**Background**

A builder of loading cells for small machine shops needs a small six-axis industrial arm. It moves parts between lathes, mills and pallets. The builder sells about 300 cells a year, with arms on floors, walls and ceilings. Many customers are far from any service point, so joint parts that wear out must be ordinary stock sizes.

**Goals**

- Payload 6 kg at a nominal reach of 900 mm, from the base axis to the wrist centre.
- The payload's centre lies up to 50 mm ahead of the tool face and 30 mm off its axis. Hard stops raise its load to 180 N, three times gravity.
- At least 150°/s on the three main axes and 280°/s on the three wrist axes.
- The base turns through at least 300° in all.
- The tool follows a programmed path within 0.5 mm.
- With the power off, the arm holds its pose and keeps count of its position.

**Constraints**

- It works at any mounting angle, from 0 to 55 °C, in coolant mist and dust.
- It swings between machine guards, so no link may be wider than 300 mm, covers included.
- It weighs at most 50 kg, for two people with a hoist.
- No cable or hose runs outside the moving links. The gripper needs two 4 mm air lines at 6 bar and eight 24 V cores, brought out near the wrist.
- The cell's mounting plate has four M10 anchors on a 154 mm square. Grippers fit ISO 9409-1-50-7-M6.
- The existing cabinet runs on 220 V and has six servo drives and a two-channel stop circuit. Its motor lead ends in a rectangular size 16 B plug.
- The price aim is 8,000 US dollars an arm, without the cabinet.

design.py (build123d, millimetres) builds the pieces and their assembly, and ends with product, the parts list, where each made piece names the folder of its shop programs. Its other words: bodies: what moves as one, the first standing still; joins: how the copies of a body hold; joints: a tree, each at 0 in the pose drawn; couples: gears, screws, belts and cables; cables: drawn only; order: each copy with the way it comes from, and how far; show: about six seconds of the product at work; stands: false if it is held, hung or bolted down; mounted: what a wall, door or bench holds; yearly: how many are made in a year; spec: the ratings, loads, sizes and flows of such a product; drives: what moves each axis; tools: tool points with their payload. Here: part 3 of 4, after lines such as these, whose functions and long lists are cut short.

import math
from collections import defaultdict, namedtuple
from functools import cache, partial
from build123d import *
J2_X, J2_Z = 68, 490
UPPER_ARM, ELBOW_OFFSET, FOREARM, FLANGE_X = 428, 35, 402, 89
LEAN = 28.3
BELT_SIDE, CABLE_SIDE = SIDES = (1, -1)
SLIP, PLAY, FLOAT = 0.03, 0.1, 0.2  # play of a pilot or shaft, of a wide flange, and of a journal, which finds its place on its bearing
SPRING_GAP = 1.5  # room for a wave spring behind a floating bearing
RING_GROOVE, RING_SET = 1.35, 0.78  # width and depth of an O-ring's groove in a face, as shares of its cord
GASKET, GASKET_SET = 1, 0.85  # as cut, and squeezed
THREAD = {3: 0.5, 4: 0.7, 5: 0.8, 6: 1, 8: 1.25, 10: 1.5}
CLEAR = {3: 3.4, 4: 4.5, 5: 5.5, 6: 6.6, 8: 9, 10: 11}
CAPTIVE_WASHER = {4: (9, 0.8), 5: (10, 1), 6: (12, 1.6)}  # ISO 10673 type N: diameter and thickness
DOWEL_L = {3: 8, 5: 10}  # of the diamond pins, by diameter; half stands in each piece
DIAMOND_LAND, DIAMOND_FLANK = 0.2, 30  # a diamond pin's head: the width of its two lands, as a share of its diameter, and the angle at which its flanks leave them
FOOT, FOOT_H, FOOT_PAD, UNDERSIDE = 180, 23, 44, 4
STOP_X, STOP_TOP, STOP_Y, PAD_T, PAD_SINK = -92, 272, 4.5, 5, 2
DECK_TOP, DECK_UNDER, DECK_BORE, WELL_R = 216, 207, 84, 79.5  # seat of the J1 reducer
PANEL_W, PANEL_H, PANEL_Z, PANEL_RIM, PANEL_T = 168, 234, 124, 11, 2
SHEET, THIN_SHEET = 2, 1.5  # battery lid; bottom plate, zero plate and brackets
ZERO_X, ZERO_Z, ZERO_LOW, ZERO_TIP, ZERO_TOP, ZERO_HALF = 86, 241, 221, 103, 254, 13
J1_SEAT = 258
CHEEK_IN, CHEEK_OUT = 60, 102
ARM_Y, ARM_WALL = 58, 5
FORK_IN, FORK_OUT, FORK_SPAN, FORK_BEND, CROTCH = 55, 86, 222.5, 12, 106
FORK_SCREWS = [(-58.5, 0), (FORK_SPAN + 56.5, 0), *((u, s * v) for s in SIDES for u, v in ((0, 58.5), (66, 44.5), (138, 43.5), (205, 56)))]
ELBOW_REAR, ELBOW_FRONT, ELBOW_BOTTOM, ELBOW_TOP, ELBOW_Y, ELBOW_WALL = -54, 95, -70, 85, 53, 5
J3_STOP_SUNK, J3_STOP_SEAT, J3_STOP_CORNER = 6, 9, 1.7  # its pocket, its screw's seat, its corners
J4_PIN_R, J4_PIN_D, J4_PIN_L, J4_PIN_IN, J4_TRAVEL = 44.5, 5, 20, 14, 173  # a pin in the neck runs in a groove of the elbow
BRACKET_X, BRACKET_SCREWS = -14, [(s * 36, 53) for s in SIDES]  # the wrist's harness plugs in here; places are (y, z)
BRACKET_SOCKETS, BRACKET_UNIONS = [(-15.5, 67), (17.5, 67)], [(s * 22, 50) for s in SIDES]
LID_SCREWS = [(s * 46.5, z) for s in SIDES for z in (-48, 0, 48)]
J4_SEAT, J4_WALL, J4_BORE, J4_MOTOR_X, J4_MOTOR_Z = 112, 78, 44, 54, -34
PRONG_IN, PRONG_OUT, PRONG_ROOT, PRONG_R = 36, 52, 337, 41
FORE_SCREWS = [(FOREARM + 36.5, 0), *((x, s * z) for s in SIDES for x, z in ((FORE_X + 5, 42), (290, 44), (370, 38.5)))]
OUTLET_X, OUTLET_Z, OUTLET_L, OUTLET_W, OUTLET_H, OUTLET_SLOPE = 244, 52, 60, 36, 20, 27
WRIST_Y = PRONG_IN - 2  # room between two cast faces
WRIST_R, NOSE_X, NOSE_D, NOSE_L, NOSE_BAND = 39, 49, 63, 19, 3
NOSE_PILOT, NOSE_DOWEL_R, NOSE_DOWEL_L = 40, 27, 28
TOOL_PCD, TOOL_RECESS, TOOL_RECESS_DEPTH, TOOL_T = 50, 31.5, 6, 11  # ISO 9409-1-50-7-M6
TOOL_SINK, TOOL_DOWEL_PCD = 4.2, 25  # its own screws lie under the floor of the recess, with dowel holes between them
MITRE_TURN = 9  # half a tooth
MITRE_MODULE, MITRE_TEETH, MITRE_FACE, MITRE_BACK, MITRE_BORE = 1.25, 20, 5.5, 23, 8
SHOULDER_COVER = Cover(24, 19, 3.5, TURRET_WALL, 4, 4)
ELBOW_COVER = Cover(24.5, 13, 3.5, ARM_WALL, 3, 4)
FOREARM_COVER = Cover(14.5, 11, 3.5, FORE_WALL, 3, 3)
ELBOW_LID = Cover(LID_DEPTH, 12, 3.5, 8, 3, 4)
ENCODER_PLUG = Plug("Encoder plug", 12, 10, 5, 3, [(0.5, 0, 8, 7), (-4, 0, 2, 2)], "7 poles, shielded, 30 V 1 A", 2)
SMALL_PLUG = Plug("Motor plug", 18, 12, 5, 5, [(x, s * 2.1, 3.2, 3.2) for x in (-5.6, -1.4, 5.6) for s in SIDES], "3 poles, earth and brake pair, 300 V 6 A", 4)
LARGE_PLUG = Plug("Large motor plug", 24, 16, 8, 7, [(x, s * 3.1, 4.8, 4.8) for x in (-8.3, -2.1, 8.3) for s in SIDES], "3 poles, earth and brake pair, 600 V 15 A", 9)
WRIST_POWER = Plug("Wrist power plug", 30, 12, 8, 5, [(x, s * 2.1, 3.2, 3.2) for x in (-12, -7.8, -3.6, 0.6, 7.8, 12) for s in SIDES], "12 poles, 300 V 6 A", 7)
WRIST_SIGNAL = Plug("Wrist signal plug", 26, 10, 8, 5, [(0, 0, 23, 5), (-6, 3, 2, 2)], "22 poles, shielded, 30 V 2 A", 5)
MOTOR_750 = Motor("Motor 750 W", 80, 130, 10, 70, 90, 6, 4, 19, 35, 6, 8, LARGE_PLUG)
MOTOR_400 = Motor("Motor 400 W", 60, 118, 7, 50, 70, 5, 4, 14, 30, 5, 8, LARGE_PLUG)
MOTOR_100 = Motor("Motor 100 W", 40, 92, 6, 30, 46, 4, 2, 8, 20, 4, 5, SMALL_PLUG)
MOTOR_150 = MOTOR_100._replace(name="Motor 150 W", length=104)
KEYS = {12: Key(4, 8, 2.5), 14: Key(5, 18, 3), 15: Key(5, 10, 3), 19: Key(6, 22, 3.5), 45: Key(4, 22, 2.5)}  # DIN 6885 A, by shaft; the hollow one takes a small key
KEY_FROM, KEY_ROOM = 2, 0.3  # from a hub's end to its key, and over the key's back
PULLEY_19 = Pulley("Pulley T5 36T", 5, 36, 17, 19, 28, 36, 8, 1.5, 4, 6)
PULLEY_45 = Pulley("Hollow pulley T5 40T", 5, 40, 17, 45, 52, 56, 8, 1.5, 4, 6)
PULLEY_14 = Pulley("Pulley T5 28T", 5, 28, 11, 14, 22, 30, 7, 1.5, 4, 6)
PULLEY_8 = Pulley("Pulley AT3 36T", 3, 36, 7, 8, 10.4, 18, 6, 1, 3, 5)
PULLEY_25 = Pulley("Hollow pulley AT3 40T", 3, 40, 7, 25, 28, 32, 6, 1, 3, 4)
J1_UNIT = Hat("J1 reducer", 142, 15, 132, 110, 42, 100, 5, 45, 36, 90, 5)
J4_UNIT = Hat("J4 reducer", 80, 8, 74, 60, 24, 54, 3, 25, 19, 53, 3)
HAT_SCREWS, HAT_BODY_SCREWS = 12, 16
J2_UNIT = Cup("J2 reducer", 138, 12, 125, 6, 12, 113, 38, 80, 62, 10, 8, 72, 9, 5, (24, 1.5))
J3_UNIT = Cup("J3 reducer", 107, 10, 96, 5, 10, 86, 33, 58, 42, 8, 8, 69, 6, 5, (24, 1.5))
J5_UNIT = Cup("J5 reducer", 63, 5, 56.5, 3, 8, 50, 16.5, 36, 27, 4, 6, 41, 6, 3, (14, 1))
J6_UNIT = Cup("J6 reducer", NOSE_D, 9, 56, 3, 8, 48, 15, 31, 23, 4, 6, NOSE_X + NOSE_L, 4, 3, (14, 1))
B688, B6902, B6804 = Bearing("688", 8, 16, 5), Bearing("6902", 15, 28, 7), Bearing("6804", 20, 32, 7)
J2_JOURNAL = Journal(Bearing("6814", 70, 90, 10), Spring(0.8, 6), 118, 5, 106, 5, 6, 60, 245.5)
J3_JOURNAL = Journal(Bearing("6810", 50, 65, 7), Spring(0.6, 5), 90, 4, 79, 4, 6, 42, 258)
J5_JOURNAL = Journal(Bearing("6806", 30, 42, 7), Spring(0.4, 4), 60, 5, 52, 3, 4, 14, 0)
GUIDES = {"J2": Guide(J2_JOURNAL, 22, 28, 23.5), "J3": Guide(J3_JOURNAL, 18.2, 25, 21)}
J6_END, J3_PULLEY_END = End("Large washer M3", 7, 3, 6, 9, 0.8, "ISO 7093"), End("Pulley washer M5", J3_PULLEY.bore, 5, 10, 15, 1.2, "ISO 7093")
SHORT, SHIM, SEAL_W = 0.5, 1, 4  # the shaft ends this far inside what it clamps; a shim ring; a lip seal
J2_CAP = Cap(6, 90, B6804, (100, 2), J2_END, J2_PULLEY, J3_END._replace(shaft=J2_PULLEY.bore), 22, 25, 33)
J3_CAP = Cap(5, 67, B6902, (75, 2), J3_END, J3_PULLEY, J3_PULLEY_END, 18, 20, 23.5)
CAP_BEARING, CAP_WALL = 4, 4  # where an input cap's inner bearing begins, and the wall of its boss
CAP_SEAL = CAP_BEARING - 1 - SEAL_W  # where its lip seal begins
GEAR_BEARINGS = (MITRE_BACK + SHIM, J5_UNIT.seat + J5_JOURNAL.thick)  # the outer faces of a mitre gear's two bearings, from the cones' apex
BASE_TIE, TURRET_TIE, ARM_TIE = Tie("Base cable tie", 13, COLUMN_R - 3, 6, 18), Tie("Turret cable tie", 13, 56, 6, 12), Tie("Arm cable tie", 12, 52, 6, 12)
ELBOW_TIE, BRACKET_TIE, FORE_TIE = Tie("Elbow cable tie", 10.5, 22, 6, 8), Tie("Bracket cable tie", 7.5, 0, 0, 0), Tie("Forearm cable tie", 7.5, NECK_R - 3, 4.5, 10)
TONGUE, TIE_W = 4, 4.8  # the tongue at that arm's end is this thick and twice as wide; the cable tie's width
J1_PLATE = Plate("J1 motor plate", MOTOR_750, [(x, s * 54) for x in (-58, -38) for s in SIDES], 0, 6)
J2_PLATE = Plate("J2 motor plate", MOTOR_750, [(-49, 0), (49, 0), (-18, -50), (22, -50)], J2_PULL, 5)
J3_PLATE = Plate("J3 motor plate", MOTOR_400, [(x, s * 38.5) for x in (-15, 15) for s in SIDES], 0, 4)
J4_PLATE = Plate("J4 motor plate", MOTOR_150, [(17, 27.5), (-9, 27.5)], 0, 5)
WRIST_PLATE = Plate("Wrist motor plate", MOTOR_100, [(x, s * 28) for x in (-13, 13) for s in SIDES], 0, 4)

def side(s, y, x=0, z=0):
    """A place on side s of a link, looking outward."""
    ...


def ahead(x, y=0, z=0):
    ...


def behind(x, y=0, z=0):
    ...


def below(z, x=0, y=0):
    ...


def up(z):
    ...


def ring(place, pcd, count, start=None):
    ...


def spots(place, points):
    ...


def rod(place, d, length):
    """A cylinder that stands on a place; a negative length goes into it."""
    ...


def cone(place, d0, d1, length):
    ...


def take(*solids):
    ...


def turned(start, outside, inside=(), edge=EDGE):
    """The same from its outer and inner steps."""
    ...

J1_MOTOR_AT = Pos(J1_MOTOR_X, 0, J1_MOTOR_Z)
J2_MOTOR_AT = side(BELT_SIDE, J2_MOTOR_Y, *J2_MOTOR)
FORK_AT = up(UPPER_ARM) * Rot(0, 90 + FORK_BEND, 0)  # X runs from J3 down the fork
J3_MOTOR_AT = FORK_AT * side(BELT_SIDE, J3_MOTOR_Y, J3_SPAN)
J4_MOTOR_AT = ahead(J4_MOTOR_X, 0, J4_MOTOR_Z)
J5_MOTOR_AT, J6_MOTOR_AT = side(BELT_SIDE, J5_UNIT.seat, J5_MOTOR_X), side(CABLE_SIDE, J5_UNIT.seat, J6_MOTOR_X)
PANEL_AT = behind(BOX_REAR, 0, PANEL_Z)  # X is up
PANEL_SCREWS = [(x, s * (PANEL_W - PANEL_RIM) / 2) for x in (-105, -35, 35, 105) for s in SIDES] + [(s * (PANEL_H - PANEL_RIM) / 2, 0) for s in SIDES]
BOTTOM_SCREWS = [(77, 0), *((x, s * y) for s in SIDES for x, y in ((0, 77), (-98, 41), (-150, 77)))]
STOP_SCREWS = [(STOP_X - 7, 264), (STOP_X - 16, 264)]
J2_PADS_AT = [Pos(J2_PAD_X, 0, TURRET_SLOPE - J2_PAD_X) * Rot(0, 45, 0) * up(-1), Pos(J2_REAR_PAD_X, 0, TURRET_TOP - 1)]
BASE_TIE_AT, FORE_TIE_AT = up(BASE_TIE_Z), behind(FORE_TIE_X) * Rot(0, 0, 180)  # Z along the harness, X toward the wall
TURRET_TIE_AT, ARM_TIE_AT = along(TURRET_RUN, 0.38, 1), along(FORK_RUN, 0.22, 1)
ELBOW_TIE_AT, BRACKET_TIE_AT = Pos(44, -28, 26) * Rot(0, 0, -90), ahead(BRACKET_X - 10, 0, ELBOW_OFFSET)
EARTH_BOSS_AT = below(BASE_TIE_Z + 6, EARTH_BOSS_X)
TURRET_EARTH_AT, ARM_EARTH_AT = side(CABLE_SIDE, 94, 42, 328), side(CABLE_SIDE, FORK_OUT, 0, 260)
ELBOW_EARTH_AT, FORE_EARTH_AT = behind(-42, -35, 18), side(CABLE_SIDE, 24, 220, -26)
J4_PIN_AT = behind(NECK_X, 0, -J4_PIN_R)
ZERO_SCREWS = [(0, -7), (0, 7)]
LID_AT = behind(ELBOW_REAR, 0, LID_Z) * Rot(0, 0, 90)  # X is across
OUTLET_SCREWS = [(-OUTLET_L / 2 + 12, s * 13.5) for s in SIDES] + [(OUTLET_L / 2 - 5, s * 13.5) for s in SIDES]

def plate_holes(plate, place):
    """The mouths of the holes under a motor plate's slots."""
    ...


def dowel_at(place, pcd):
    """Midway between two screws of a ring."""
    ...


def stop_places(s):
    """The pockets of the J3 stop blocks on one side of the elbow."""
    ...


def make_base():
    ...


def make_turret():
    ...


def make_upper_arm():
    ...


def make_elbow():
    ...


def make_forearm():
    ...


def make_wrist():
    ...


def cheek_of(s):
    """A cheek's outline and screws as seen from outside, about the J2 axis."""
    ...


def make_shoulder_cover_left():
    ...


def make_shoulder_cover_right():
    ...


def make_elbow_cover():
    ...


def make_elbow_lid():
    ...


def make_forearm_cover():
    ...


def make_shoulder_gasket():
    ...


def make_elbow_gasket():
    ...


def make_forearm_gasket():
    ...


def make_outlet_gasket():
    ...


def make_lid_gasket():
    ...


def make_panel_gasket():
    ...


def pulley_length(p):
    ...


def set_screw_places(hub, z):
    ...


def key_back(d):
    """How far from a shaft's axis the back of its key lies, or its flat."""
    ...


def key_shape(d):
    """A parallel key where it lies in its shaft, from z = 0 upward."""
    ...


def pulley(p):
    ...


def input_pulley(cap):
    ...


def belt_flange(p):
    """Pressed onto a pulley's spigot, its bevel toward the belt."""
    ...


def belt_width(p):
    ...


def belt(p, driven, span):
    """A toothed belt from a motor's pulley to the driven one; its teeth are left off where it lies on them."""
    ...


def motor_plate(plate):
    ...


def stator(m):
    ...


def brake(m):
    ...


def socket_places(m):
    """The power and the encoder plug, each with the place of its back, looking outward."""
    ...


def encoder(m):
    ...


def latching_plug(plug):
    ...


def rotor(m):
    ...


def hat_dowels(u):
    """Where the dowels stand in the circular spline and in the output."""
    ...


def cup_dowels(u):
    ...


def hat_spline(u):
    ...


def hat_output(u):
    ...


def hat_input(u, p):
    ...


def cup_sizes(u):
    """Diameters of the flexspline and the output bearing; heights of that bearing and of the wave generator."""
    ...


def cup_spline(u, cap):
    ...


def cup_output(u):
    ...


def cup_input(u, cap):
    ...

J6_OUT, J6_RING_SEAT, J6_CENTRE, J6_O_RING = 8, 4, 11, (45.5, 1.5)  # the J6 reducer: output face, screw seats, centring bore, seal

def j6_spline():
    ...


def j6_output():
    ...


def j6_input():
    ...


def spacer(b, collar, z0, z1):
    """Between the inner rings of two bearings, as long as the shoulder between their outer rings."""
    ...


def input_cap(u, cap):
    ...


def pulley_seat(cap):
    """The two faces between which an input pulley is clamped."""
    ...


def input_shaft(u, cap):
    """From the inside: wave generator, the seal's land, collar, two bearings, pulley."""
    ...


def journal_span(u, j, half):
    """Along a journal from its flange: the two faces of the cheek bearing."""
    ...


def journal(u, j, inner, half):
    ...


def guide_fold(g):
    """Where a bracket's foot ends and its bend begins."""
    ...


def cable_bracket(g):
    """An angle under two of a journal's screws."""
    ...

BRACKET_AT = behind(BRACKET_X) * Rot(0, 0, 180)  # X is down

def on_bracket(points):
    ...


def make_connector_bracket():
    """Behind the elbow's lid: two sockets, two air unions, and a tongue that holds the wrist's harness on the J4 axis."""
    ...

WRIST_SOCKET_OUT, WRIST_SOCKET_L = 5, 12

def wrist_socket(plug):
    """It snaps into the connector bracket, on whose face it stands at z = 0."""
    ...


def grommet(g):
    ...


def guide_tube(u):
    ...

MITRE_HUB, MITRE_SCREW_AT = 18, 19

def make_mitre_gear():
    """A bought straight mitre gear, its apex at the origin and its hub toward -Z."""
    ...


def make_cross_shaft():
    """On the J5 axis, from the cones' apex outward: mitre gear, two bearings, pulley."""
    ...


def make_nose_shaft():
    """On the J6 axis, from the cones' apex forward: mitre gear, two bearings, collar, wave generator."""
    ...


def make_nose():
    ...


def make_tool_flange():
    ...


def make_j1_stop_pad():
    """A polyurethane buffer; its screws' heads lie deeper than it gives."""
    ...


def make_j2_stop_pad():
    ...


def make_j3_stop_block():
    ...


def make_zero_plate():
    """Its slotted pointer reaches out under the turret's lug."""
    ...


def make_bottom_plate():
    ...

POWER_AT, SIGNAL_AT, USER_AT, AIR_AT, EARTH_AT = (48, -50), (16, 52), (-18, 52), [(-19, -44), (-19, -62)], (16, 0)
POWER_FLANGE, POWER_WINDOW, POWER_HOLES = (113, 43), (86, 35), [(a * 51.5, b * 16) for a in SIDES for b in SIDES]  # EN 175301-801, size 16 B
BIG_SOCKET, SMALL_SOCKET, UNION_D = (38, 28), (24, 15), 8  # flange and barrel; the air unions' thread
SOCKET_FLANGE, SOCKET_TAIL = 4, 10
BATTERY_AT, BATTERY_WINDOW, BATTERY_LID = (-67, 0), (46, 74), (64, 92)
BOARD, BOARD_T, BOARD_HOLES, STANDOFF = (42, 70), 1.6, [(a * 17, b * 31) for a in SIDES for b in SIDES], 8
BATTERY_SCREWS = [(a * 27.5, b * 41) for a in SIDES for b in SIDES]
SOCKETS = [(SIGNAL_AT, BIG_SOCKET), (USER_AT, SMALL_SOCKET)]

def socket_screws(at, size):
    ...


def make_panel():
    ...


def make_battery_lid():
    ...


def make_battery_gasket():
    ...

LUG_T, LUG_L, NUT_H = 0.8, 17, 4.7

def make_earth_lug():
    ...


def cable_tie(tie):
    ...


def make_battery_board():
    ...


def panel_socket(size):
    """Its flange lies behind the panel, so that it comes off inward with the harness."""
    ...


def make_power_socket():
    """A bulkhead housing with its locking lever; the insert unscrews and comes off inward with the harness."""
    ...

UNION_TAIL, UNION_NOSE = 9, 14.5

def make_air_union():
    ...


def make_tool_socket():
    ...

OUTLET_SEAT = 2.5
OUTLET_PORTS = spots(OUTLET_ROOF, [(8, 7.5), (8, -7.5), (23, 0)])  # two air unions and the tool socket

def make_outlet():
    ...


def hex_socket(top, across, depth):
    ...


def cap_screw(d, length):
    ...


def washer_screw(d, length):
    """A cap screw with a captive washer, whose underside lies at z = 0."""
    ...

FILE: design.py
def button_screw(d, length):
    with BuildPart() as screw:
        add([rod(Pos(), d, -length), rod(Pos(), 1.9 * d, 0.15 * d), cone(up(0.15 * d), 1.9 * d, d, 0.4 * d)])
        take(hex_socket(0.55 * d, (d + 1) / 2, 0.35 * d))
    return screw.part


def sunk_screw(d, length):
    with BuildPart() as screw:
        add([rod(Pos(), d, -length), cone(up(-0.62 * d), d, 2.24 * d, 0.62 * d)])
        take(hex_socket(0, (d + 1) / 2, 0.37 * d))
    return screw.part


def set_screw(d, length):
    with BuildPart() as screw:
        turned(-length, [(d, 0)], edge=0.12 * d)
        take(hex_socket(0, d / 2, d / 2))
    return screw.part


def nut(d, across, height):
    return hex_socket(height, across, height) - rod(Pos(), d, height)


def washer(bore, od, height):
    return rod(Pos(), od, height) - rod(Pos(), bore, height)


def wave_spring(j):
    """As it sits in its gap."""
    (strip, waves), od = j.spring, j.bearing.od
    rise = (SPRING_GAP - strip) / 2
    rims = [Edge.make_spline([(p * up(rise * (1 + math.cos(k * math.pi / 4)))).position for k, p in enumerate(ring(Pos(), d, 8 * waves, 0))], periodic=True) for d in (od - 4, od - 0.4)]
    return Solid.extrude(Face.make_surface_from_curves(*rims), (0, 0, strip))


def bearing_rings(b):
    between = b.bore + 0.32 * (b.od - b.bore)
    track, a, z = (b.bore + b.od) / 2, 0.3 * b.width, 0.7 * b.width
    with BuildPart() as inner:
        turned(0, [(between, a), (track, z), (between, b.width)], [(b.bore, b.width)], 0.3)
    with BuildPart() as outer:
        turned(0, [(b.od, b.width)], [(between + 0.06, a - 0.02), (track + 0.06, z + 0.02), (between + 0.06, b.width)], 0.3)
    return inner.part, outer.part


def lip_seal(cap):
    """Its lip leans toward the grease, at z = 0."""
    r, rim_r = cap.land / 2, cap.bearing.od / 2 + 0.02
    with BuildPart() as seal:
        revolve(Plane.XZ * Face(Wire.make_polygon([(rim_r, 0), (rim_r, SEAL_W), (r + 1, SEAL_W), (r, 1.2), (r, 0.7), (r + 1, 0.7), (r + 1.8, SEAL_W - 1), (rim_r - 1, SEAL_W - 1), (rim_r - 1, 0)])), Axis.Z)
    return seal.part


def dowel(d, length):
    with BuildPart() as pin:
        turned(0, [(d, length)], edge=0.1 * d)
    return pin.part


def diamond_pin(d, length):
    """Its round shank is driven in. Its head bears on two lands, which hold along Y and leave X free; its flanks run out just under the joint's face."""
    shank, edge, land, slope = length / 2, 0.1 * d, DIAMOND_LAND * d, math.tan(math.radians(DIAMOND_FLANK))
    tip = (math.sqrt((d - SLIP) ** 2 - land ** 2) + land / slope) / 2
    with BuildPart() as pin:
        turned(0, [(d, shank), (d - SLIP, length)], edge=edge)
        with BuildSketch(Plane.XY.offset(shank - edge)):
            Circle(d)
            Polygon((tip * slope, 0), (0, tip), (-tip * slope, 0), (0, -tip), align=None, mode=Mode.SUBTRACT)
        extrude(amount=length, mode=Mode.SUBTRACT)
    return pin.part


def o_ring(bore, cord):
    return Solid.make_torus((bore + cord) / 2, cord / 2)


# ================================================================ the pieces
ORANGE, YELLOW = "#f07c08 paint", "#d8e018"
PIECES, MAKERS = {}, {}


def made(name, maker, material, finish):
    PIECES[name], MAKERS[name] = {"folder": name.lower().replace(" ", "_").replace("-", "_"), "material": material, "finish": finish}, maker


def bought(name, maker, sold_as, **more):
    PIECES[name], MAKERS[name] = {"bought": sold_as, **more}, maker
    return name


def threads(places, d, depth, male=False, pitch=None):
    return [{"male": male, "d": d, "pitch": pitch or THREAD[d], "from": list(p.position), "to": list((p * up(-depth)).position)} for p in places]


for name, maker in {"Base": make_base, "Turret": make_turret, "Upper arm": make_upper_arm, "Elbow housing": make_elbow, "Forearm": make_forearm, "Wrist body": make_wrist,
                    "Shoulder cover left": make_shoulder_cover_left, "Shoulder cover right": make_shoulder_cover_right, "Elbow cover": make_elbow_cover,
                    "Forearm cover": make_forearm_cover, "Elbow lid": make_elbow_lid}.items():
    made(name, maker, "aluminium A356", ORANGE)
for name, maker in {"Shoulder gasket": make_shoulder_gasket, "Elbow gasket": make_elbow_gasket, "Forearm gasket": make_forearm_gasket, "Lid gasket": make_lid_gasket,
                    "Panel gasket": make_panel_gasket, "Battery gasket": make_battery_gasket, "Outlet gasket": make_outlet_gasket}.items():
    made(name, maker, "rubber NBR", "#c86400 rubber")
# The stops lie at J1 +-171, J2 -88 and +153, J3 -72 and +160, and J4 +-173 degrees. Each bears its drive's peak torque and a run-in at teaching speed;
# from full speed the drives brake an axis before its limit.
made("J1 stop pad", make_j1_stop_pad, "TPU", YELLOW + " rubber")
made("J2 stop pad", make_j2_stop_pad, "rubber NBR", YELLOW + " rubber")
made("J3 stop block", make_j3_stop_block, "aluminium 6061-T6", YELLOW + " paint")
for name, maker in {"Connector panel": make_panel, "Battery lid": make_battery_lid, "Connector bracket": make_connector_bracket}.items():
    made(name, maker, "steel DC01", "zinc steel")
made("Bottom plate", make_bottom_plate, "aluminium 5052-H32", "aluminium")
for plate in (J1_PLATE, J2_PLATE, J3_PLATE, J4_PLATE, WRIST_PLATE):
    made(plate.name, partial(motor_plate, plate), "mild steel S235", "zinc steel")
for p in (PULLEY_19, PULLEY_45, PULLEY_14, PULLEY_8, PULLEY_25):
    made(p.name, partial(pulley, p), "aluminium 6061-T6", "aluminium")
for p in (PULLEY_19, PULLEY_14, PULLEY_8):
    made(p.name + " flange", partial(belt_flange, p), "aluminium 6061-T6", "aluminium")
for joint, unit, cap in (("J2", J2_UNIT, J2_CAP), ("J3", J3_UNIT, J3_CAP)):
    made(joint + " input cap", partial(input_cap, unit, cap), "aluminium 6061-T6", "aluminium")
    made(joint + " input shaft", partial(input_shaft, unit, cap), "alloy steel 42CrMo4", "blackened steel")
    made(f"Spacer {cap.bearing.name}", partial(spacer, cap.bearing, cap.collar + 1, CAP_BEARING, cap.top), "steel C45", "steel")
    made(cap.pulley.name, partial(input_pulley, cap), "aluminium 6061-T6", "aluminium")
    bought(joint + " shaft seal", partial(lip_seal, cap), f"rotary shaft seal {cap.land} x {cap.bearing.od} x {SEAL_W}, NBR", material="rubber NBR", finish="black rubber")
    bought(joint + " pulley shim", partial(washer, cap.pulley.bore + PLAY, cap.collar, SHIM), f"shim ring DIN 988 {cap.pulley.bore} x {cap.collar} x {SHIM}", material="steel", finish="steel")
made("Spacer 688", partial(spacer, B688, PULLEY_8.nose, *GEAR_BEARINGS), "steel C45", "steel")
made("J2 journal", partial(journal, J2_UNIT, J2_JOURNAL, CHEEK_IN, ARM_Y), "steel C45", "blackened steel")
made("J3 journal", partial(journal, J3_UNIT, J3_JOURNAL, FORK_IN, ELBOW_Y), "steel C45", "blackened steel")
made("J5 journal", partial(journal, J5_UNIT, J5_JOURNAL, PRONG_IN, WRIST_Y), "steel C45", "blackened steel")
for joint, g in GUIDES.items():
    made(joint + " cable bracket", partial(cable_bracket, g), "steel DC01", "zinc steel")
    bought(joint + " grommet", partial(grommet, g), f"rubber grommet for a {g.hole} mm hole", material="rubber", finish="black rubber")
made("J1 guide tube", partial(guide_tube, J1_UNIT), "acetal (POM)", "white plastic")
made("J4 guide tube", partial(guide_tube, J4_UNIT), "acetal (POM)", "white plastic")
made("Cross shaft", make_cross_shaft, "alloy steel 42CrMo4", "blackened steel")
made("Nose shaft", make_nose_shaft, "alloy steel 42CrMo4", "blackened steel")
made("Nose", make_nose, "aluminium 6061-T6", "#77797c anodised aluminium")
made("Tool flange", make_tool_flange, "steel C45", "#66686b nickel steel")
made("Zero plate", make_zero_plate, "steel DC01", ORANGE)
made("Tool outlet", make_outlet, "aluminium A356", "#2c2c2e paint")
made("Battery board", make_battery_board, "FR4", "green plastic")

for m, rating, grams in ((MOTOR_750, "750 W, 2.39 N m, 3.8 A", 2900), (MOTOR_400, "400 W, 1.27 N m, 2.1 A", 1500),
                         (MOTOR_150, "150 W, 0.48 N m, 1.5 A", 740), (MOTOR_100, "100 W, 0.32 N m, 1.1 A", 620)):
    sold_as = f"AC servo motor 220 V {rating}, {m.frame} frame, with 24 V brake and 17-bit absolute encoder"
    for part, maker, share, finish in (("stator", stator, 0.55, "black paint"), ("rotor", rotor, 0.2, "steel"), ("brake", brake, 0.19, "dark grey paint"), ("encoder", encoder, 0.06, "black plastic")):
        bought(f"{m.name} {part}", partial(maker, m), sold_as, grams=round(share * grams), finish=finish, material="steel")


def reducer(u, sold_as, grams, makers, spline_threads=(), output_threads=()):
    for part, maker, share, holes in zip(("circular spline", "flexspline", "wave generator"), makers, grams, (spline_threads, output_threads, ())):
        bought(f"{u.name} {part}", maker, sold_as, grams=share, material="steel", finish="#8b8d90 steel", **({"threads": holes} if holes else {}))


for u, p, size, grams in ((J1_UNIT, PULLEY_45, "32 high-torque, 120:1", (1070, 1500, 780)), (J4_UNIT, PULLEY_25, "17, 80:1", (185, 280, 160))):
    reducer(u, f"hollow strain wave reducer size {size}, with crossed-roller bearing and seals", grams, (partial(hat_spline, u), partial(hat_output, u), partial(hat_input, u, p)),
            spline_threads=threads(ring(up(u.length), u.body_pcd, HAT_BODY_SCREWS), u.screw, 2 * u.screw + 2))
for u, cap, size, grams in ((J2_UNIT, J2_CAP, "32 high-torque, 120:1", (1850, 750, 400)), (J3_UNIT, J3_CAP, "25, 100:1", (900, 350, 200)), (J5_UNIT, None, "17 short, 80:1, with input shaft", (195, 72, 50))):
    reducer(u, f"strain wave reducer size {size}, with crossed-roller bearing and seal", grams, (partial(cup_spline, u, cap), partial(cup_output, u), partial(cup_input, u, cap)),
            output_threads=threads(ring(below(-u.length), u.out_pcd, u.out_screws), u.out_screw, 0.45 * u.length))
reducer(J6_UNIT, "strain wave reducer size 14, 50:1, with crossed-roller bearing and seal", (200, 73, 48), (j6_spline, j6_output, j6_input),
        output_threads=threads(ring(up(J6_OUT), J6_UNIT.out_pcd, J6_UNIT.out_screws), J6_UNIT.out_screw, J6_OUT))

UNION_THREAD = threads([Pos()], UNION_D, UNION_TAIL, True, 0.75)
bought("Mitre gear", make_mitre_gear, "mitre gear module 1.25, 20 teeth, bore 8, hardened", material="steel", finish="blackened steel", grams=24,
       threads=threads([ahead(MITRE_HUB / 2, 0, -MITRE_SCREW_AT)], 3, (MITRE_HUB - MITRE_BORE) / 2))
bought("Gear shim", partial(washer, MITRE_BORE + PLAY, PULLEY_8.nose, SHIM), "shim ring 8 x 10.4 x 1", material="steel", finish="steel")
bought("Power socket", make_power_socket, "sealed rectangular socket size 16 B with locking lever, 40 crimp contacts and earth, 500 V 16 A", material="aluminium", finish="grey paint", grams=240)
for plug in (WRIST_POWER, WRIST_SIGNAL):
    bought(plug.name.replace("plug", "socket"), partial(wrist_socket, plug), f"keyed snap-in panel socket, {plug.rating}", material="PA6", finish="white plastic", grams=plug.grams)
for name, size, rating, grams in (("Encoder socket", BIG_SOCKET, "41 pins, shielded", 70), ("User socket", SMALL_SOCKET, "8 pins, 24 V 1.5 A", 20)):
    bought(name, partial(panel_socket, size), f"keyed bayonet socket with a sealed rear flange, barrel {size[1]}, {rating}", material="aluminium", finish="#556b2f paint", grams=grams,
           threads=threads(spots(Pos(), socket_screws((0, 0), size)), 3, SOCKET_FLANGE))
bought("Air union", make_air_union, "sealed push-in bulkhead union for 4 mm tube, M8x0.75, 10 bar", material="brass", finish="#3a3a3c plastic", grams=8, threads=UNION_THREAD)
bought("Tool socket", make_tool_socket, "sealed panel socket M8x0.75, 8 pins, 24 V 1.5 A, keyed", material="PA6", finish="white plastic", grams=5, threads=UNION_THREAD)
bought("Union nut", partial(nut, UNION_D, 13, 4), "ISO4035 M8x0.75")
bought("Earth nut", partial(nut, 5, 8, NUT_H), "ISO4032 M5")
bought("Socket nut", partial(nut, 4, 7, 3.2), "ISO4032 M4")
bought("Stop screw", partial(cap_screw, 3, 16), "ISO4762 M3x16", finish=YELLOW + " paint")  # its head lies flush in the block, and is sealed with the block's paint
bought("J4 stop pin", partial(dowel, J4_PIN_D, J4_PIN_L), f"hardened dowel pin ISO 8734 {J4_PIN_D} x {J4_PIN_L}", material="steel", finish="steel")
bought("Earth lug", make_earth_lug, "crimp ring terminal M5, 1.5 to 2.5 mm2", material="copper", finish="tin")
for plug in (ENCODER_PLUG, SMALL_PLUG, LARGE_PLUG, WRIST_POWER, WRIST_SIGNAL):
    bought(plug.name, partial(latching_plug, plug), f"keyed, latching plug, {plug.rating}", material="PA6", finish="black plastic", grams=plug.grams)
bought("Board standoff", partial(washer, 3, 4.2, STANDOFF), f"STANDOFF M3x{STANDOFF}")


# ================================================================ where each copy goes, in the order of assembly
BASE = Rot(0, 0, 180)  # the arm reaches toward -X; base and turret share this frame
ARM = BASE * Pos(J2_X, 0, J2_Z) * Rot(0, -LEAN, 0)
ELBOW = ARM * up(UPPER_ARM)
FORE_AT = ELBOW * up(ELBOW_OFFSET)
WRIST = FORE_AT * Pos(FOREARM, 0)

Wheel = namedtuple("Wheel", "copy pulley place")
PLACES, BODIES, ORDER, JOINS, JOINTS, COUPLES, DRIVES, TO_PLUG = defaultdict(list), defaultdict(list), [], [], [], [], [], []


def way(place, direction=(0, 0, 1)):
    return [round(v, 6) for v in (place * Pos(*direction)).position - place.position]


def copy_of(piece, body, place):
    PLACES[piece].append(place)
    BODIES[body].append(f"{piece}-{len(PLACES[piece])}")
    return BODIES[body][-1]


def put_in(steps, names, place, travel, direction=(0, 0, 1)):
    """A step of the order; the first of a list is only laid down."""
    steps.append({"put": names, **({"from": way(place, direction), "travel": travel} if steps else {})})
    return names


def put(steps, piece, body, place, travel=10, direction=(0, 0, 1)):
    return put_in(steps, [copy_of(piece, body, place)], place, travel, direction)[0]


def mount(steps, name, bench, place, travel, direction=(0, 0, 1)):
    """What was built on the bench goes in as one."""
    steps += [{"group": name, "steps": bench}, {"put": ["@" + name], "from": way(place, direction), "travel": travel}]


def screws(steps, body, places, d, length, grip=0, kind="Screw"):
    """Cap screws are class 12.9. All go in with medium thread locker, which also seals the holes that are tapped through; it is not among the joins."""
    maker, standard = {"Screw": (cap_screw, "ISO4762"), "Button screw": (button_screw, "ISO7380"), "Sunk screw": (sunk_screw, "ISO10642"), "Set screw": (set_screw, "ISO4026")}[kind]
    piece = bought(f"{kind} M{d}x{length}", partial(maker, d, length), f"{standard} M{d}x{length}")
    put_in(steps, [copy_of(piece, body, p * up(grip)) for p in places], places[0], length + 1)


def slot_screws(steps, body, places, d, length, grip):
    """Their captive washers bridge the slots of a motor plate."""
    piece = bought(f"Washer screw M{d}x{length}", partial(washer_screw, d, length), f"cap screw with captive washer ISO 10644 M{d}x{length}, class 10.9", material="steel", finish="blackened steel",
                   threads=threads([Pos()], d, length - CAPTIVE_WASHER[d][1], True))
    put_in(steps, [copy_of(piece, body, p * up(grip)) for p in places], places[0], length + 1)


def bearing(steps, b, place, inner_body, outer_body, direction=1):
    """Both rings of a sealed ball bearing."""
    listed = b.bore <= 25
    sold_as, more = (f"BEARING {b.name}", {}) if listed else (f"sealed ball bearing {b.name}-2RS, {b.bore} x {b.od} x {b.width}", {"material": "steel", "finish": "steel"})
    rings = [bought(f"Bearing {b.name} {which} ring", lambda k=k: bearing_rings(b)[k], sold_as, **more) for k, which in enumerate(("inner", "outer"))]
    return put_in(steps, [copy_of(r, body, place) for r, body in zip(rings, (inner_body, outer_body))], place, b.width + 40, (0, 0, direction))


def press(a, b):
    JOINS.append([a, b, "press"])


def hinge(name, on, moves, place, **more):
    JOINTS.append({"name": name, "type": "hinge", "on": on, "moves": moves, "at": list(place.position), "axis": way(place), **more})


def fit_dowel(steps, body, place, d, into, length=None):
    """Driven in on the bench; it clocks a reducer to the link that is bolted there. Their pilot centres them, so it is a diamond pin,
    set with its lands along the bolt circle; only the long one through the nose is round."""
    if length:
        piece = bought(f"Dowel {d}x{length}", partial(dowel, d, length), f"ISO2338 {d}x{length}")
    else:
        size = f"{d}x{DOWEL_L[d]}"
        piece = bought("Diamond pin " + size, partial(diamond_pin, d, DOWEL_L[d]), f"hardened diamond locating pin {size}, shank m6, head {d - SLIP:g}", material="steel", finish="steel")
    press(put(steps, piece, body, place * up(-DOWEL_L[d] / 2), DOWEL_L[d]), into)


def fit_key(steps, body, place, d):
    size = "{0}x{0}x{1}".format(*KEYS[d])
    put(steps, bought("Key " + size, partial(key_shape, d), "parallel key DIN 6885 A " + size, material="steel", finish="steel"), body, place, KEYS[d].width, (1, 0, 0))


def set_screws(steps, body, place, bore, z, d, length, count=2):
    """One bears on the shaft's key or flat, the other a quarter turn on."""
    for p, tip in list(zip(set_screw_places(0, z), (key_back(bore), (bore - SLIP) / 2)))[:count]:
        screws(steps, body, [place * p], d, length, tip + length, "Set screw")


def fit_pulley(steps, p, body, place, direction=1, flanged=False):
    if p.bore in KEYS:
        fit_key(steps, body, place * up(KEY_FROM if direction > 0 else pulley_length(p) - KEY_FROM - KEYS[p.bore].length), p.bore)
    if flanged:
        bench = []
        wheel = put(bench, p.name, body, place)
        for end in (up(1 + p.hub_l), below(pulley_length(p))):
            press(put(bench, p.name + " flange", body, place * end, 12, (0, 0, -1)), wheel)
        mount(steps, body + " pulley", bench, place, pulley_length(p) + 2)
    else:
        wheel = put(steps, p.name, body, place, pulley_length(p) + 4, (0, 0, direction))
    set_screws(steps, body, place, p.bore, 1 + p.hub_l / 2, p.screw, p.screw_l)
    return Wheel(wheel, p, place)


def motor_and_belt(joint, link, plate, p, place, spin, driven, driven_joint, screw_length, entry=None):
    """A motor on its slotted plate, and the belt to the pulley that it drives. Gives its stator and rotor, and its plugs' places."""
    m, bench, body, turned_to = plate.motor, [], joint + " motor", place * Rot(0, 0, spin)
    parts = put_in(bench, [copy_of(f"{m.name} {part}", body if part == "rotor" else link, turned_to) for part in ("stator", "rotor", "brake", "encoder")], place, 0)
    put(bench, plate.name, link, place, m.shaft_l + 2)
    screws(bench, link, [q * Rot(180, 0, 0) for q in ring(turned_to, m.pcd, m.screws, 45)], m.screw, m.flange + m.plate, m.flange)
    wheel = fit_pulley(bench, p, body, turned_to * up(m.pulley_at), flanged=True)
    mount(ORDER, body, bench, place, *(entry or (m.length + 25,)))
    slot_screws(ORDER, link, plate_holes(plate, place), plate.screw, screw_length, m.plate)
    start = place * up(m.pulley_at)
    to = (start.inverse() * driven.place).position
    span = round(math.hypot(to.X, to.Y), 2)
    length = round(2 * span / p.pitch + (p.teeth + driven.pulley.teeth) / 2) * p.pitch
    piece = bought(joint + " belt", partial(belt, p, driven.pulley, span), f"toothed belt {p.name.split()[1]}, {length} long, {belt_width(p)} wide", material="rubber", finish="black rubber")
    band = copy_of(piece, link, start * Rot(0, 0, math.degrees(math.atan2(to.Y, to.X))))
    ORDER.append({"put": [band], "in_place": "wound"})  # an endless belt, slipped over the pulley without flanges and tensioned in the plate's slots
    hinge(body, link, body, place)
    COUPLES.append({"follows": body, "drive": driven_joint, "between": [wheel.copy, driven.copy], "belt": band})
    TO_PLUG.extend((plug, link, turned_to * q, parts[3]) for plug, q in socket_places(m))
    return parts[:2], [turned_to * q for _, q in socket_places(m)]


def reducer_unit(joint, u, place, fixed, moving, ratio, dowels, output_at=None, input_at=None, whole=True, long_dowel=None, doweled_link=None):
    """Gives the steps that lay a reducer on the bench and dowel it, and its wave generator; unless the unit goes in whole, this is left out, to come with its shaft.
    Where no anvil reaches behind the output, that dowel is driven into the link instead: doweled_link is its bench and its copy."""
    names, unit = [copy_of(f"{u.name} {part}", body, where or place) for part, body, where in (("circular spline", fixed, place), ("flexspline", moving, output_at), ("wave generator", joint + " input", input_at))], []
    put_in(unit, names if whole else names[:2], place, 0)
    fit_dowel(unit, fixed, place * dowels[0], u.dowel, names[0], long_dowel)
    pin_at = (output_at or place) * dowels[1]
    if doweled_link:
        bench, link = doweled_link
        fit_dowel(bench, moving, pin_at * below(0), u.dowel, link)
    else:
        fit_dowel(unit, moving, pin_at, u.dowel, names[1])
    COUPLES.append({"follows": joint + " input", "drive": joint, "ratio": -ratio, "between": [names[2], names[1]], "unit": True})
    return unit, names[2]


def hollow_joint(steps, bench, joint, u, p, place, fixed, moving, ratio, limits, lengths):
    """J1 and J4: the reducer is bolted to the moving link on the bench, then to the fixed link from inside it."""
    put(bench, joint + " guide tube", moving, place, 30)
    mount(bench, u.name, reducer_unit(joint, u, place, fixed, moving, ratio, hat_dowels(u))[0], place, u.end + 10)
    screws(bench, moving, ring(place, u.pcd, HAT_SCREWS), u.screw, lengths[0], u.flange)
    wheel = fit_pulley(bench, p, joint + " input", place * below(u.end), -1)
    mount(steps, moving, bench, place, u.end + 5, (0, 0, -1))
    screws(steps, fixed, ring(place * up(u.length), u.body_pcd, HAT_BODY_SCREWS), u.screw, lengths[1], lengths[2])
    outward = place * Rot(180, 0, 0)
    hinge(joint, fixed, moving, outward, range=limits)
    hinge(joint + " input", fixed, joint + " input", outward)
    return wheel


def cartridge(shaft_piece, shaft_body, shaft_at, housing_piece, link, housing_at, b, ends, direction):
    """A bearing is pressed on its shaft, spacer and housing slide over it, and the second follows; each is pushed by its inner ring, and has C3 play.
    Gives the steps and the housing."""
    bench, (first, second), along = [], (ends[0], ends[1] - b.width)[::direction], (0, 0, direction)
    shaft = put(bench, shaft_piece, shaft_body, shaft_at)
    press(bearing(bench, b, shaft_at * up(first), shaft_body, link, direction)[0], shaft)
    put(bench, f"Spacer {b.name}", shaft_body, shaft_at, 45, along)
    housing = put(bench, housing_piece, link, housing_at, 65, along)
    press(bearing(bench, b, shaft_at * up(second), shaft_body, link, direction)[0], shaft)
    return bench, housing


def clamp_end(bench, body, face, end, kind="Screw"):
    """A screw and washer clamp what sits on a shaft's end against its shoulder."""
    sizes = CLEAR[end.screw], end.washer, end.thick
    put(bench, bought(end.name, partial(washer, *sizes), f"large washer {end.standard} M{end.screw}", material="steel", finish="zinc steel"), body, face, 5)
    screws(bench, body, [face], end.screw, end.length, end.thick, kind)


def clamp_generator(bench, generator, body, face, end):
    """The wave generator slides over its shaft's flat, and is clamped against its thrust."""
    put_in(bench, [generator], face, 15)
    clamp_end(bench, body, face, end)


def fit_mitre(bench, body, shaft_at):
    """The shim is picked to set the backlash; the gears run in grease."""
    put(bench, "Gear shim", body, shaft_at * up(MITRE_BACK), 16, (0, 0, -1))
    gear_at = shaft_at * Rot(180, 0, 0)
    gear = put(bench, "Mitre gear", body, gear_at, 16)
    set_screws(bench, body, gear_at, MITRE_BORE, -MITRE_SCREW_AT, 3, 5, 1)
    return gear


def seal_output(steps, u, body, face):
    """An O-ring, stuck in its groove with grease, closes a reducer's output against what is bolted there."""
    bore, cord = u.out_ring
    put(steps, bought(f"Output O-ring {bore}", partial(o_ring, bore, cord), f"ORING {bore}x{cord}"), body, face * up(-RING_SET / 2 * cord))


def fit_input(joint, u, cap, seat, link, generator):
    """The input cap of J2 or J3, with its shaft, seal, wave generator and keyed pulley."""
    body, p, (start, end), (bore, cord) = joint + " input", cap.pulley, pulley_seat(cap), cap.o_ring
    put(ORDER, bought(joint + " O-ring", partial(o_ring, bore, cord), f"ORING {bore}x{cord}"), link, seat * up(u.flange - RING_SET / 2 * cord), 20)
    bench, housing = cartridge(joint + " input shaft", body, seat, joint + " input cap", link, seat, cap.bearing, (CAP_BEARING, cap.top), 1)
    press(put(bench, joint + " shaft seal", link, seat * up(CAP_SEAL), 20, (0, 0, -1)), housing)
    clamp_generator(bench, generator, body, seat * below(cup_sizes(u)[-1]), cap.end)
    put(bench, joint + " pulley shim", body, seat * up(cap.top), 15)
    fit_key(bench, body, seat * up(end - PLAY - KEYS[p.bore].length), p.bore)
    wheel = put(bench, p.name, body, seat * up(start - p.cup), 20)
    clamp_end(bench, body, seat * up(end), cap.pulley_end, "Button screw")
    mount(ORDER, joint + " input cap", bench, seat, 50)
    return Wheel(wheel, p, seat)


def fork_joint(joint, u, cap, j, frame, half, fixed, moving, ratio, limits, lengths, inner_frame=None, doweled_link=None):
    """J2, J3 and J5: the reducer enters on the belt side, where dowels clock it to both links; its output is bolted from the other, which the journal then closes."""
    seat, far, body = frame * side(BELT_SIDE, u.seat), frame * side(CABLE_SIDE, u.seat) * Rot(0, 0, j.cable_way), joint + " input"
    output_at = (inner_frame or frame) * side(BELT_SIDE, u.seat)
    unit, generator = reducer_unit(joint, u, seat, fixed, moving, ratio, cup_dowels(u), output_at, whole=not cap, doweled_link=doweled_link)
    seal_output(unit, u, moving, output_at * below(-u.length))
    if not cap:
        wheel = fit_pulley(unit, PULLEY_8, body, seat * up(u.flange))
    mount(ORDER, u.name, unit, seat, u.length + 35)
    if cap:
        wheel = fit_input(joint, u, cap, seat, fixed, generator)
    screws(ORDER, fixed, ring(seat, u.pcd, u.screws), u.screw, lengths[1], u.flange + (cap.thick if cap else 0))
    screws(ORDER, moving, ring(output_at * below(-u.length), u.out_pcd, u.out_screws), u.out_screw, lengths[0], u.web)
    b, deep = j.bearing, journal_span(u, j, half)[0]
    spring = bought(joint + " wave spring", partial(wave_spring, j), f"wave spring for bearing {b.name}, {j.spring.waves} waves of {j.spring.strip} strip, free height 3",
                    material="spring steel", finish="blackened steel", flexible=True)
    put(ORDER, spring, moving, far * up(deep - SPRING_GAP), 60)
    bench, cross, shaft_at = [], None, frame * side(CABLE_SIDE, 0)
    if j is J5_JOURNAL:
        bench, stub = cartridge("Cross shaft", "J6 cross", shaft_at, joint + " journal", fixed, far, B688, GEAR_BEARINGS, -1)
    else:
        stub = put(bench, joint + " journal", fixed, far)
    press(bearing(bench, b, far * up(deep), fixed, moving, -1)[0], stub)
    if j is J5_JOURNAL:
        cross = fit_mitre(bench, "J6 cross", shaft_at), fit_pulley(bench, PULLEY_8, "J6 cross", far * up(j.thick))
    mount(ORDER, joint + " journal", bench, far, 60)
    holes = ring(far * up(j.thick), j.pcd, j.screws)
    if joint in GUIDES:
        bench, foot = [], far * up(j.thick)
        put(bench, joint + " cable bracket", fixed, foot)
        put(bench, joint + " grommet", fixed, foot * ahead(guide_fold(GUIDES[joint]) + THIN_SHEET, 0, GUIDES[joint].height), 6)
        mount(ORDER, joint + " cable bracket", bench, foot, 35)
        holes = [holes[0] * up(THIN_SHEET), *holes[1:-1], holes[-1] * up(THIN_SHEET)]
    screws(ORDER, fixed, holes, j.screw, lengths[2])
    hinge(joint, fixed, moving, frame * side(BELT_SIDE, 0), range=limits)
    hinge(body, fixed, body, seat)
    return wheel, cross


def drive(joint, motor, rated, peak, speed, **more):
    DRIVES.append({"joint": joint, "by": motor, "rated": rated, "peak": peak, "speed": speed, "brake": True, **more})

def close_cover(piece, gasket_piece, body, place, cover, points, length, gasket_turn=False):
    put(ORDER, gasket_piece, body, place * (below((GASKET + GASKET_SET) / 2) if gasket_turn else up((GASKET_SET - GASKET) / 2)), 25, (0, 0, -1 if gasket_turn else 1))
    put(ORDER, piece, body, place * up(GASKET_SET), 30)
    screws(ORDER, body, spots(place, points), cover.screw, length, GASKET_SET + cover.seat)


def tie_down(tie, body, place, holder):
    band = copy_of(bought(tie.name, partial(cable_tie, tie), f"cable tie {TIE_W} wide, cut to length", material="PA6", finish="white plastic"), body, place)
    ORDER.append({"put": [band], "in_place": "tied"})
    JOINS.append([band, holder, "tie"])


PLUGS_OF = {}

# base, with the J1 stop and the zero plate
put(ORDER, "Base", "base", BASE)
for s in SIDES:
    put(ORDER, "J1 stop pad", "base", BASE * side(s, STOP_Y, 0, STOP_SCREWS[0][1]))
    screws(ORDER, "base", [BASE * side(s, STOP_Y, *p) for p in STOP_SCREWS], 3, 6, PAD_T - PAD_SINK, "Sunk screw")
put(ORDER, "Zero plate", "base", BASE * ahead(ZERO_X, 0, ZERO_Z))
screws(ORDER, "base", spots(BASE * ahead(ZERO_X, 0, ZERO_Z), ZERO_SCREWS), 3, 6, THIN_SHEET)

# J1
bench = []
put(bench, "Turret", "turret", BASE)
wheel = hollow_joint(ORDER, bench, "J1", J1_UNIT, PULLEY_45, BASE * below(J1_SEAT), "base", "turret", 120, [-170, 170], (25, 16, DECK_TOP - DECK_UNDER))
motor, PLUGS_OF["J1"] = motor_and_belt("J1", "base", J1_PLATE, PULLEY_19, BASE * J1_MOTOR_AT, 0, wheel, "J1 input", 20, (150, (-1, 0, 0)))
drive("J1", motor, 178, 330, 220)
JOINS.extend([put(ORDER, "J2 stop pad", "turret", BASE * p), "Turret-1", "glue"] for p in J2_PADS_AT)

# J2
put(ORDER, "Upper arm", "upper arm", ARM, 200)
wheel, _ = fork_joint("J2", J2_UNIT, J2_CAP, J2_JOURNAL, BASE * Pos(J2_X, 0, J2_Z), ARM_Y, "turret", "upper arm", 120, [-85 + LEAN, 145 + LEAN], (20, 30, 16), ARM)
motor, PLUGS_OF["J2"] = motor_and_belt("J2", "turret", J2_PLATE, PULLEY_19, BASE * J2_MOTOR_AT, 180, wheel, "J2 input", 16)
drive("J2", motor, 178, 330, 180)

# J4 is bolted up on the bench, while the elbow housing is empty and a straight driver reaches its screws
elbow, bench = [], []
put(elbow, "Elbow housing", "elbow", ELBOW)
for p in stop_places(BELT_SIDE) + stop_places(CABLE_SIDE):
    put(elbow, "J3 stop block", "elbow", ELBOW * p)
    put(elbow, "Stop screw", "elbow", ELBOW * p * up(J3_STOP_SEAT), 20)
forearm = put(bench, "Forearm", "forearm", FORE_AT)
press(put(bench, "J4 stop pin", "forearm", FORE_AT * J4_PIN_AT * up(-J4_PIN_IN), J4_PIN_L), forearm)
j4_wheel = hollow_joint(elbow, bench, "J4", J4_UNIT, PULLEY_25, FORE_AT * behind(J4_SEAT), "elbow", "forearm", 80, [-170, 170], (16, 16, J4_SEAT - J4_UNIT.length - J4_WALL))

# J3
mount(ORDER, "elbow", elbow, ELBOW, 150)
wheel, _ = fork_joint("J3", J3_UNIT, J3_CAP, J3_JOURNAL, ELBOW, ELBOW_Y, "upper arm", "elbow", 100, [-70 - 90, 155 - 90], (16, 25, 14))
motor, PLUGS_OF["J3"] = motor_and_belt("J3", "upper arm", J3_PLATE, PULLEY_14, ARM * J3_MOTOR_AT, 180, wheel, "J3 input", 14)
drive("J3", motor, 65, 155, 240)

# J4
motor, PLUGS_OF["J4"] = motor_and_belt("J4", "elbow", J4_PLATE, PULLEY_8, ELBOW * J4_MOTOR_AT, 0, j4_wheel, "J4 input", 14, (140, (0, 0, -1)))
drive("J4", motor, 19, 43, 320)  # 0.48 N m x 40/36 x 80 at 45 %, for the drag of the hollow shaft's seals

# J5: the reducer comes closed, so its output's dowel is driven into the bare wrist body, over an anvil in the bearing's bore
bench = []
wrist = put(bench, "Wrist body", "wrist", WRIST)
mount(ORDER, "wrist", bench, WRIST, 90, (1, 0, 0))
wheel, (cross_gear, cross_wheel) = fork_joint("J5", J5_UNIT, None, J5_JOURNAL, WRIST, WRIST_Y, "forearm", "wrist", 80, [-120, 120], (12, 10, 10), doweled_link=(bench, wrist))
motor, PLUGS_OF["J5"] = motor_and_belt("J5", "forearm", WRIST_PLATE, PULLEY_8, FORE_AT * J5_MOTOR_AT, -90, wheel, "J5 input", 12)
drive("J5", motor, 15, 29, 320)  # what the short reducer bears; the long one doesn't fit between the prongs

# J6: belt, cross shaft on the J5 axis, mitre gears, reducer in the nose
motor, PLUGS_OF["J6"] = motor_and_belt("J6", "forearm", WRIST_PLATE, PULLEY_8, FORE_AT * J6_MOTOR_AT, -90, cross_wheel, "J6 cross", 12)
drive("J6", motor, 5.4, 18, 450, **{"with": "J5"})
NOSE_AT, J6_AT, TOOL_AT = (WRIST * ahead(x) for x in (NOSE_X, J6_UNIT.seat, FLANGE_X))
shaft_at, dowels = WRIST * ahead(0) * Rot(0, 0, MITRE_TURN), (below(0, NOSE_DOWEL_R), dowel_at(up(J6_OUT), TOOL_DOWEL_PCD))
unit, generator = reducer_unit("J6", J6_UNIT, J6_AT, "wrist", "flange", 50, dowels, input_at=J6_AT * Rot(0, 0, MITRE_TURN), whole=False, long_dowel=NOSE_DOWEL_L)
bench, _ = cartridge("Nose shaft", "J6 input", shaft_at, "Nose", "wrist", NOSE_AT, B688, GEAR_BEARINGS, -1)
nose_gear = fit_mitre(bench, "J6 input", shaft_at)
clamp_generator(bench, generator, "J6 input", J6_AT * up(-8), J6_END)
mount(ORDER, "nose", bench, NOSE_AT, 50)
put(unit, bought("J6 O-ring", partial(o_ring, *J6_O_RING), "ORING {}x{}".format(*J6_O_RING)), "wrist", J6_AT * up(-5), 12, (0, 0, -1))
mount(ORDER, "J6 reducer", unit, J6_AT, NOSE_DOWEL_L)
screws(ORDER, "wrist", ring(J6_AT, J6_UNIT.pcd, J6_UNIT.screws), J6_UNIT.screw, 30, J6_RING_SEAT)
seal_output(ORDER, J6_UNIT, "flange", J6_AT * up(J6_OUT))
put(ORDER, "Tool flange", "flange", TOOL_AT)
screws(ORDER, "flange", ring(TOOL_AT * up(-TOOL_RECESS_DEPTH - TOOL_SINK), J6_UNIT.out_pcd, J6_UNIT.out_screws), J6_UNIT.out_screw, 10)
screws(ORDER, "flange", [TOOL_AT * up(-TOOL_RECESS_DEPTH)], 6, 6, kind="Set screw")  # plugs the grease port
hinge("J6", "wrist", "flange", J6_AT, range=[-360, 360])
hinge("J6 input", "wrist", "J6 input", J6_AT)
# The cross shaft's bearings sit in the forearm's journal, so the J6 motor also turns one degree for each of J5; here its angle counts from the wrist
hinge("J6 cross", "wrist", "J6 cross", cross_wheel.place)
COUPLES.append({"follows": "J6 cross", "drive": "J6 input", "ratio": -1, "between": [cross_gear, nose_gear]})

# The harness has two parts, which meet at the connector bracket. The main one is built and tested on the bench, and drawn up through the arm plug by plug.
# The wrist's is laid through the J4 bore before its two plugs are pinned. A new J1 belt passes over the panel's inserts, a new J4 belt over those two plugs.
TIES = {"base": BASE * BASE_TIE_AT, "turret": BASE * TURRET_TIE_AT, "upper arm": ARM * ARM_TIE_AT, "elbow": ELBOW * ELBOW_TIE_AT, "forearm": FORE_AT * FORE_TIE_AT}
for tie, body, holder in zip((BASE_TIE, TURRET_TIE, ARM_TIE, ELBOW_TIE), TIES, ("Base-1", "Turret-1", "Upper arm-1", "Elbow housing-1")):
    tie_down(tie, body, TIES[body], holder)
BRACKET, bench = ELBOW * BRACKET_AT, []
bracket = put(bench, "Connector bracket", "elbow", BRACKET)
WRIST_SOCKETS, WRIST_UNIONS = ([BRACKET * p * up(THIN_SHEET) for p in on_bracket(points)] for points in (BRACKET_SOCKETS, BRACKET_UNIONS))
for plug, p in zip((WRIST_POWER, WRIST_SIGNAL), WRIST_SOCKETS):
    socket = put(bench, plug.name.replace("plug", "socket"), "elbow", p)
    JOINS.append([socket, bracket, "snap"])
    TO_PLUG.append((plug, "elbow", p * up(WRIST_SOCKET_OUT + plug.high), socket))
for p in WRIST_UNIONS:
    put(bench, "Air union", "elbow", p)
    put(bench, "Union nut", "elbow", p * below(-THIN_SHEET))
ORDER += [{"group": "connector bracket", "steps": bench}, {"put": ["@connector bracket"], "path": [way(ELBOW, move) for move in ((-20, 0, 0), (0, 0, -6), (-40, 0, 0))]}]
screws(ORDER, "elbow", [BRACKET * p for p in on_bracket(BRACKET_SCREWS)], 4, 10, THIN_SHEET)
JOINS.extend([put(ORDER, plug.name, link, place, plug.deep + 2), socket, "snap"] for plug, link, place, socket in TO_PLUG)
tie_down(BRACKET_TIE, "elbow", ELBOW * BRACKET_TIE_AT, bracket)
tie_down(FORE_TIE, "forearm", TIES["forearm"], "Forearm-1")
LUGS = {}  # on each link, the lug of the bonding lead that arrives and of the one that goes on
for body, boss, angles in (("base", BASE * EARTH_BOSS_AT, (240, 120)), ("turret", BASE * TURRET_EARTH_AT, (90, -110)), ("upper arm", ARM * ARM_EARTH_AT, (80, -100)),
                           ("elbow", ELBOW * ELBOW_EARTH_AT, (100, 0)), ("forearm", FORE_AT * FORE_EARTH_AT, (90,))):
    LUGS[body] = [boss * up(k * LUG_T) * Rot(0, 0, a) for k, a in enumerate(angles)]
    for place in LUGS[body]:
        put(ORDER, "Earth lug", body, place, 5)
    screws(ORDER, body, [boss], 5, 10, len(angles) * LUG_T)

# tool outlet on the forearm
OUTLET_AT, bench = FORE_AT * Pos(OUTLET_X, 0, OUTLET_Z + GASKET_SET), []
put(ORDER, "Outlet gasket", "forearm", OUTLET_AT * up(-(GASKET + GASKET_SET) / 2))
put(bench, "Tool outlet", "forearm", OUTLET_AT)
for piece, port in zip(("Air union", "Air union", "Tool socket"), OUTLET_PORTS):
    put(bench, piece, "forearm", OUTLET_AT * port)
mount(ORDER, "tool outlet", bench, OUTLET_AT, 10)
screws(ORDER, "forearm", spots(OUTLET_AT, OUTLET_SCREWS), 3, 8, OUTLET_SEAT)

# rear panel, battery and bottom plate
REAR, bench = BASE * PANEL_AT * up(GASKET_SET), []
put(ORDER, "Panel gasket", "base", REAR * up(-(GASKET + GASKET_SET) / 2))
put(bench, "Connector panel", "base", REAR)
put(bench, "Power socket", "base", REAR * Pos(*POWER_AT, PANEL_T), 15)
screws(bench, "base", spots(REAR * Pos(*POWER_AT), POWER_HOLES), 4, 12, PANEL_T + SOCKET_FLANGE)
for p in spots(REAR * Pos(*POWER_AT), POWER_HOLES):
    put(bench, "Socket nut", "base", p * below(0))
for piece, (at, size) in zip(("Encoder socket", "User socket"), SOCKETS):
    put(bench, piece, "base", REAR * Pos(*at), 15, (0, 0, -1))
    screws(bench, "base", spots(REAR, socket_screws(at, size)), 3, 6, PANEL_T, "Button screw")
for p in spots(REAR, AIR_AT):
    put(bench, "Air union", "base", p * up(PANEL_T))
    put(bench, "Union nut", "base", p * Rot(180, 0, 0))
screws(bench, "base", spots(REAR, [EARTH_AT]), 5, 16, PANEL_T)
STUD_AT = REAR * below(0, *EARTH_AT)
PANEL_LUGS = [STUD_AT * up(NUT_H + k * LUG_T) * Rot(0, 0, a) for k, a in enumerate((150, 210))]
for piece, place in (("Earth nut", STUD_AT), *(("Earth lug", p) for p in PANEL_LUGS), ("Earth nut", STUD_AT * up(NUT_H + 2 * LUG_T))):
    put(bench, piece, "base", place, 15)
mount(ORDER, "panel", bench, REAR, 20)
screws(ORDER, "base", spots(REAR, PANEL_SCREWS), 4, 10, PANEL_T, "Button screw")
BATTERY, bench = REAR * Pos(*BATTERY_AT, PANEL_T + GASKET_SET), []
put(ORDER, "Battery gasket", "base", BATTERY * up(-(GASKET + GASKET_SET) / 2))
BOARD_AT = BATTERY * below(SHEET - STANDOFF)
lid = put(bench, "Battery lid", "base", BATTERY)
for p in spots(BATTERY * below(SHEET), BOARD_HOLES):
    press(put(bench, "Board standoff", "base", p, 10, (0, 0, -1)), lid)
put(bench, "Battery board", "base", BOARD_AT)
screws(bench, "base", spots(BOARD_AT, BOARD_HOLES), 3, 6, BOARD_T)
mount(ORDER, "battery", bench, BATTERY, 30)
screws(ORDER, "base", spots(BATTERY, BATTERY_SCREWS), 3, 6, SHEET)
put(ORDER, "Bottom plate", "base", BASE * below(UNDERSIDE))  # metal to metal on a film of liquid gasket, which isn't drawn
screws(ORDER, "base", spots(BASE * below(UNDERSIDE), BOTTOM_SCREWS), 3, 8, THIN_SHEET, "Button screw")

# covers
for s, hand in zip(SIDES, ("left", "right")):
    close_cover(f"Shoulder cover {hand}", "Shoulder gasket", "turret", BASE * side(s, CHEEK_OUT, J2_X, J2_Z), SHOULDER_COVER, cheek_of(s)[1], 12, s == BELT_SIDE)
    close_cover("Elbow cover", "Elbow gasket", "upper arm", ARM * FORK_AT * side(s, FORK_OUT), ELBOW_COVER, FORK_SCREWS, 10)
    close_cover("Forearm cover", "Forearm gasket", "forearm", FORE_AT * side(s, PRONG_OUT), FOREARM_COVER, FORE_SCREWS, 10)
close_cover("Elbow lid", "Lid gasket", "elbow", ELBOW * LID_AT, ELBOW_LID, LID_SCREWS, 10)


# ================================================================ the harness
def at(body, frame, *point):
    return body, (frame * Pos(*point)).position


def bends(corners, radius):
    """Points along a run whose corners are bent to a radius, or to their own: body, point, direction, and the turn made since its start."""
    turn, out = Location(), [(*corners[0], (corners[1][1] - corners[0][1]).normalized(), Location())]
    for (_, a, *_), (body, b, *own), (_, c, *_) in zip(corners, corners[1:], corners[2:]):
        u, v, r = (b - a).normalized(), (c - b).normalized(), own[0] if own else radius
        angle, normal = u.get_angle(v), u.cross(v).normalized()
        start = b - u * r * math.tan(math.radians(angle / 2))
        centre = start + normal.cross(u) * r
        for share in (0, 0.5, 1) if angle > 35 else (0, 1):
            swing = Location((0, 0, 0), normal, angle * share)
            out.append((body, centre + (swing * Pos(start - centre)).position, (swing * Pos(u)).position, swing * turn))
        turn = out[-1][3]
    return [*out, (*corners[-1], (corners[-1][1] - corners[-2][1]).normalized(), turn)]


def in_line(body, place, length):
    """The last corner and the end of a run that enters a socket square."""
    return [at(body, place, 0, 0, length), at(body, place, 0, 0, 0)]


def abreast(run, corner, sense):
    """The point of a run that lies before (1) or after (-1) a corner, by its number, and that corner moved sideways onto the run."""
    body, point = corner
    feet = [(k, p + direction * (point - p).dot(direction), sense * (point - p).dot(direction)) for k, (_, p, direction, _) in enumerate(run)]
    k, foot, _ = min((f for f in feet if f[2] > 0 and (not 0 <= f[0] + sense < len(run) or run[f[0]][2].get_angle(run[f[0] + sense][2]) < 0.1)), key=lambda f: (f[1] - point).length)
    return k, (body, foot)


# The main bundle's middle: up the J1 bore, under the right shoulder cover, through the J2 journal, up the beam, under the right elbow cover,
# and through the J3 journal. The wrist's bundle runs through the J4 bore, and has its slack in a bow in the forearm's neck.
# Each link has a tie, behind which its own leads branch off, so that no plug feels a joint, and each length twists with one joint only.
# There each cable is a loose, greased hank of fine-stranded cores, those for 220 V in a sleeve of their own; it is drawn round
RISER = ELBOW_TIE_AT.position
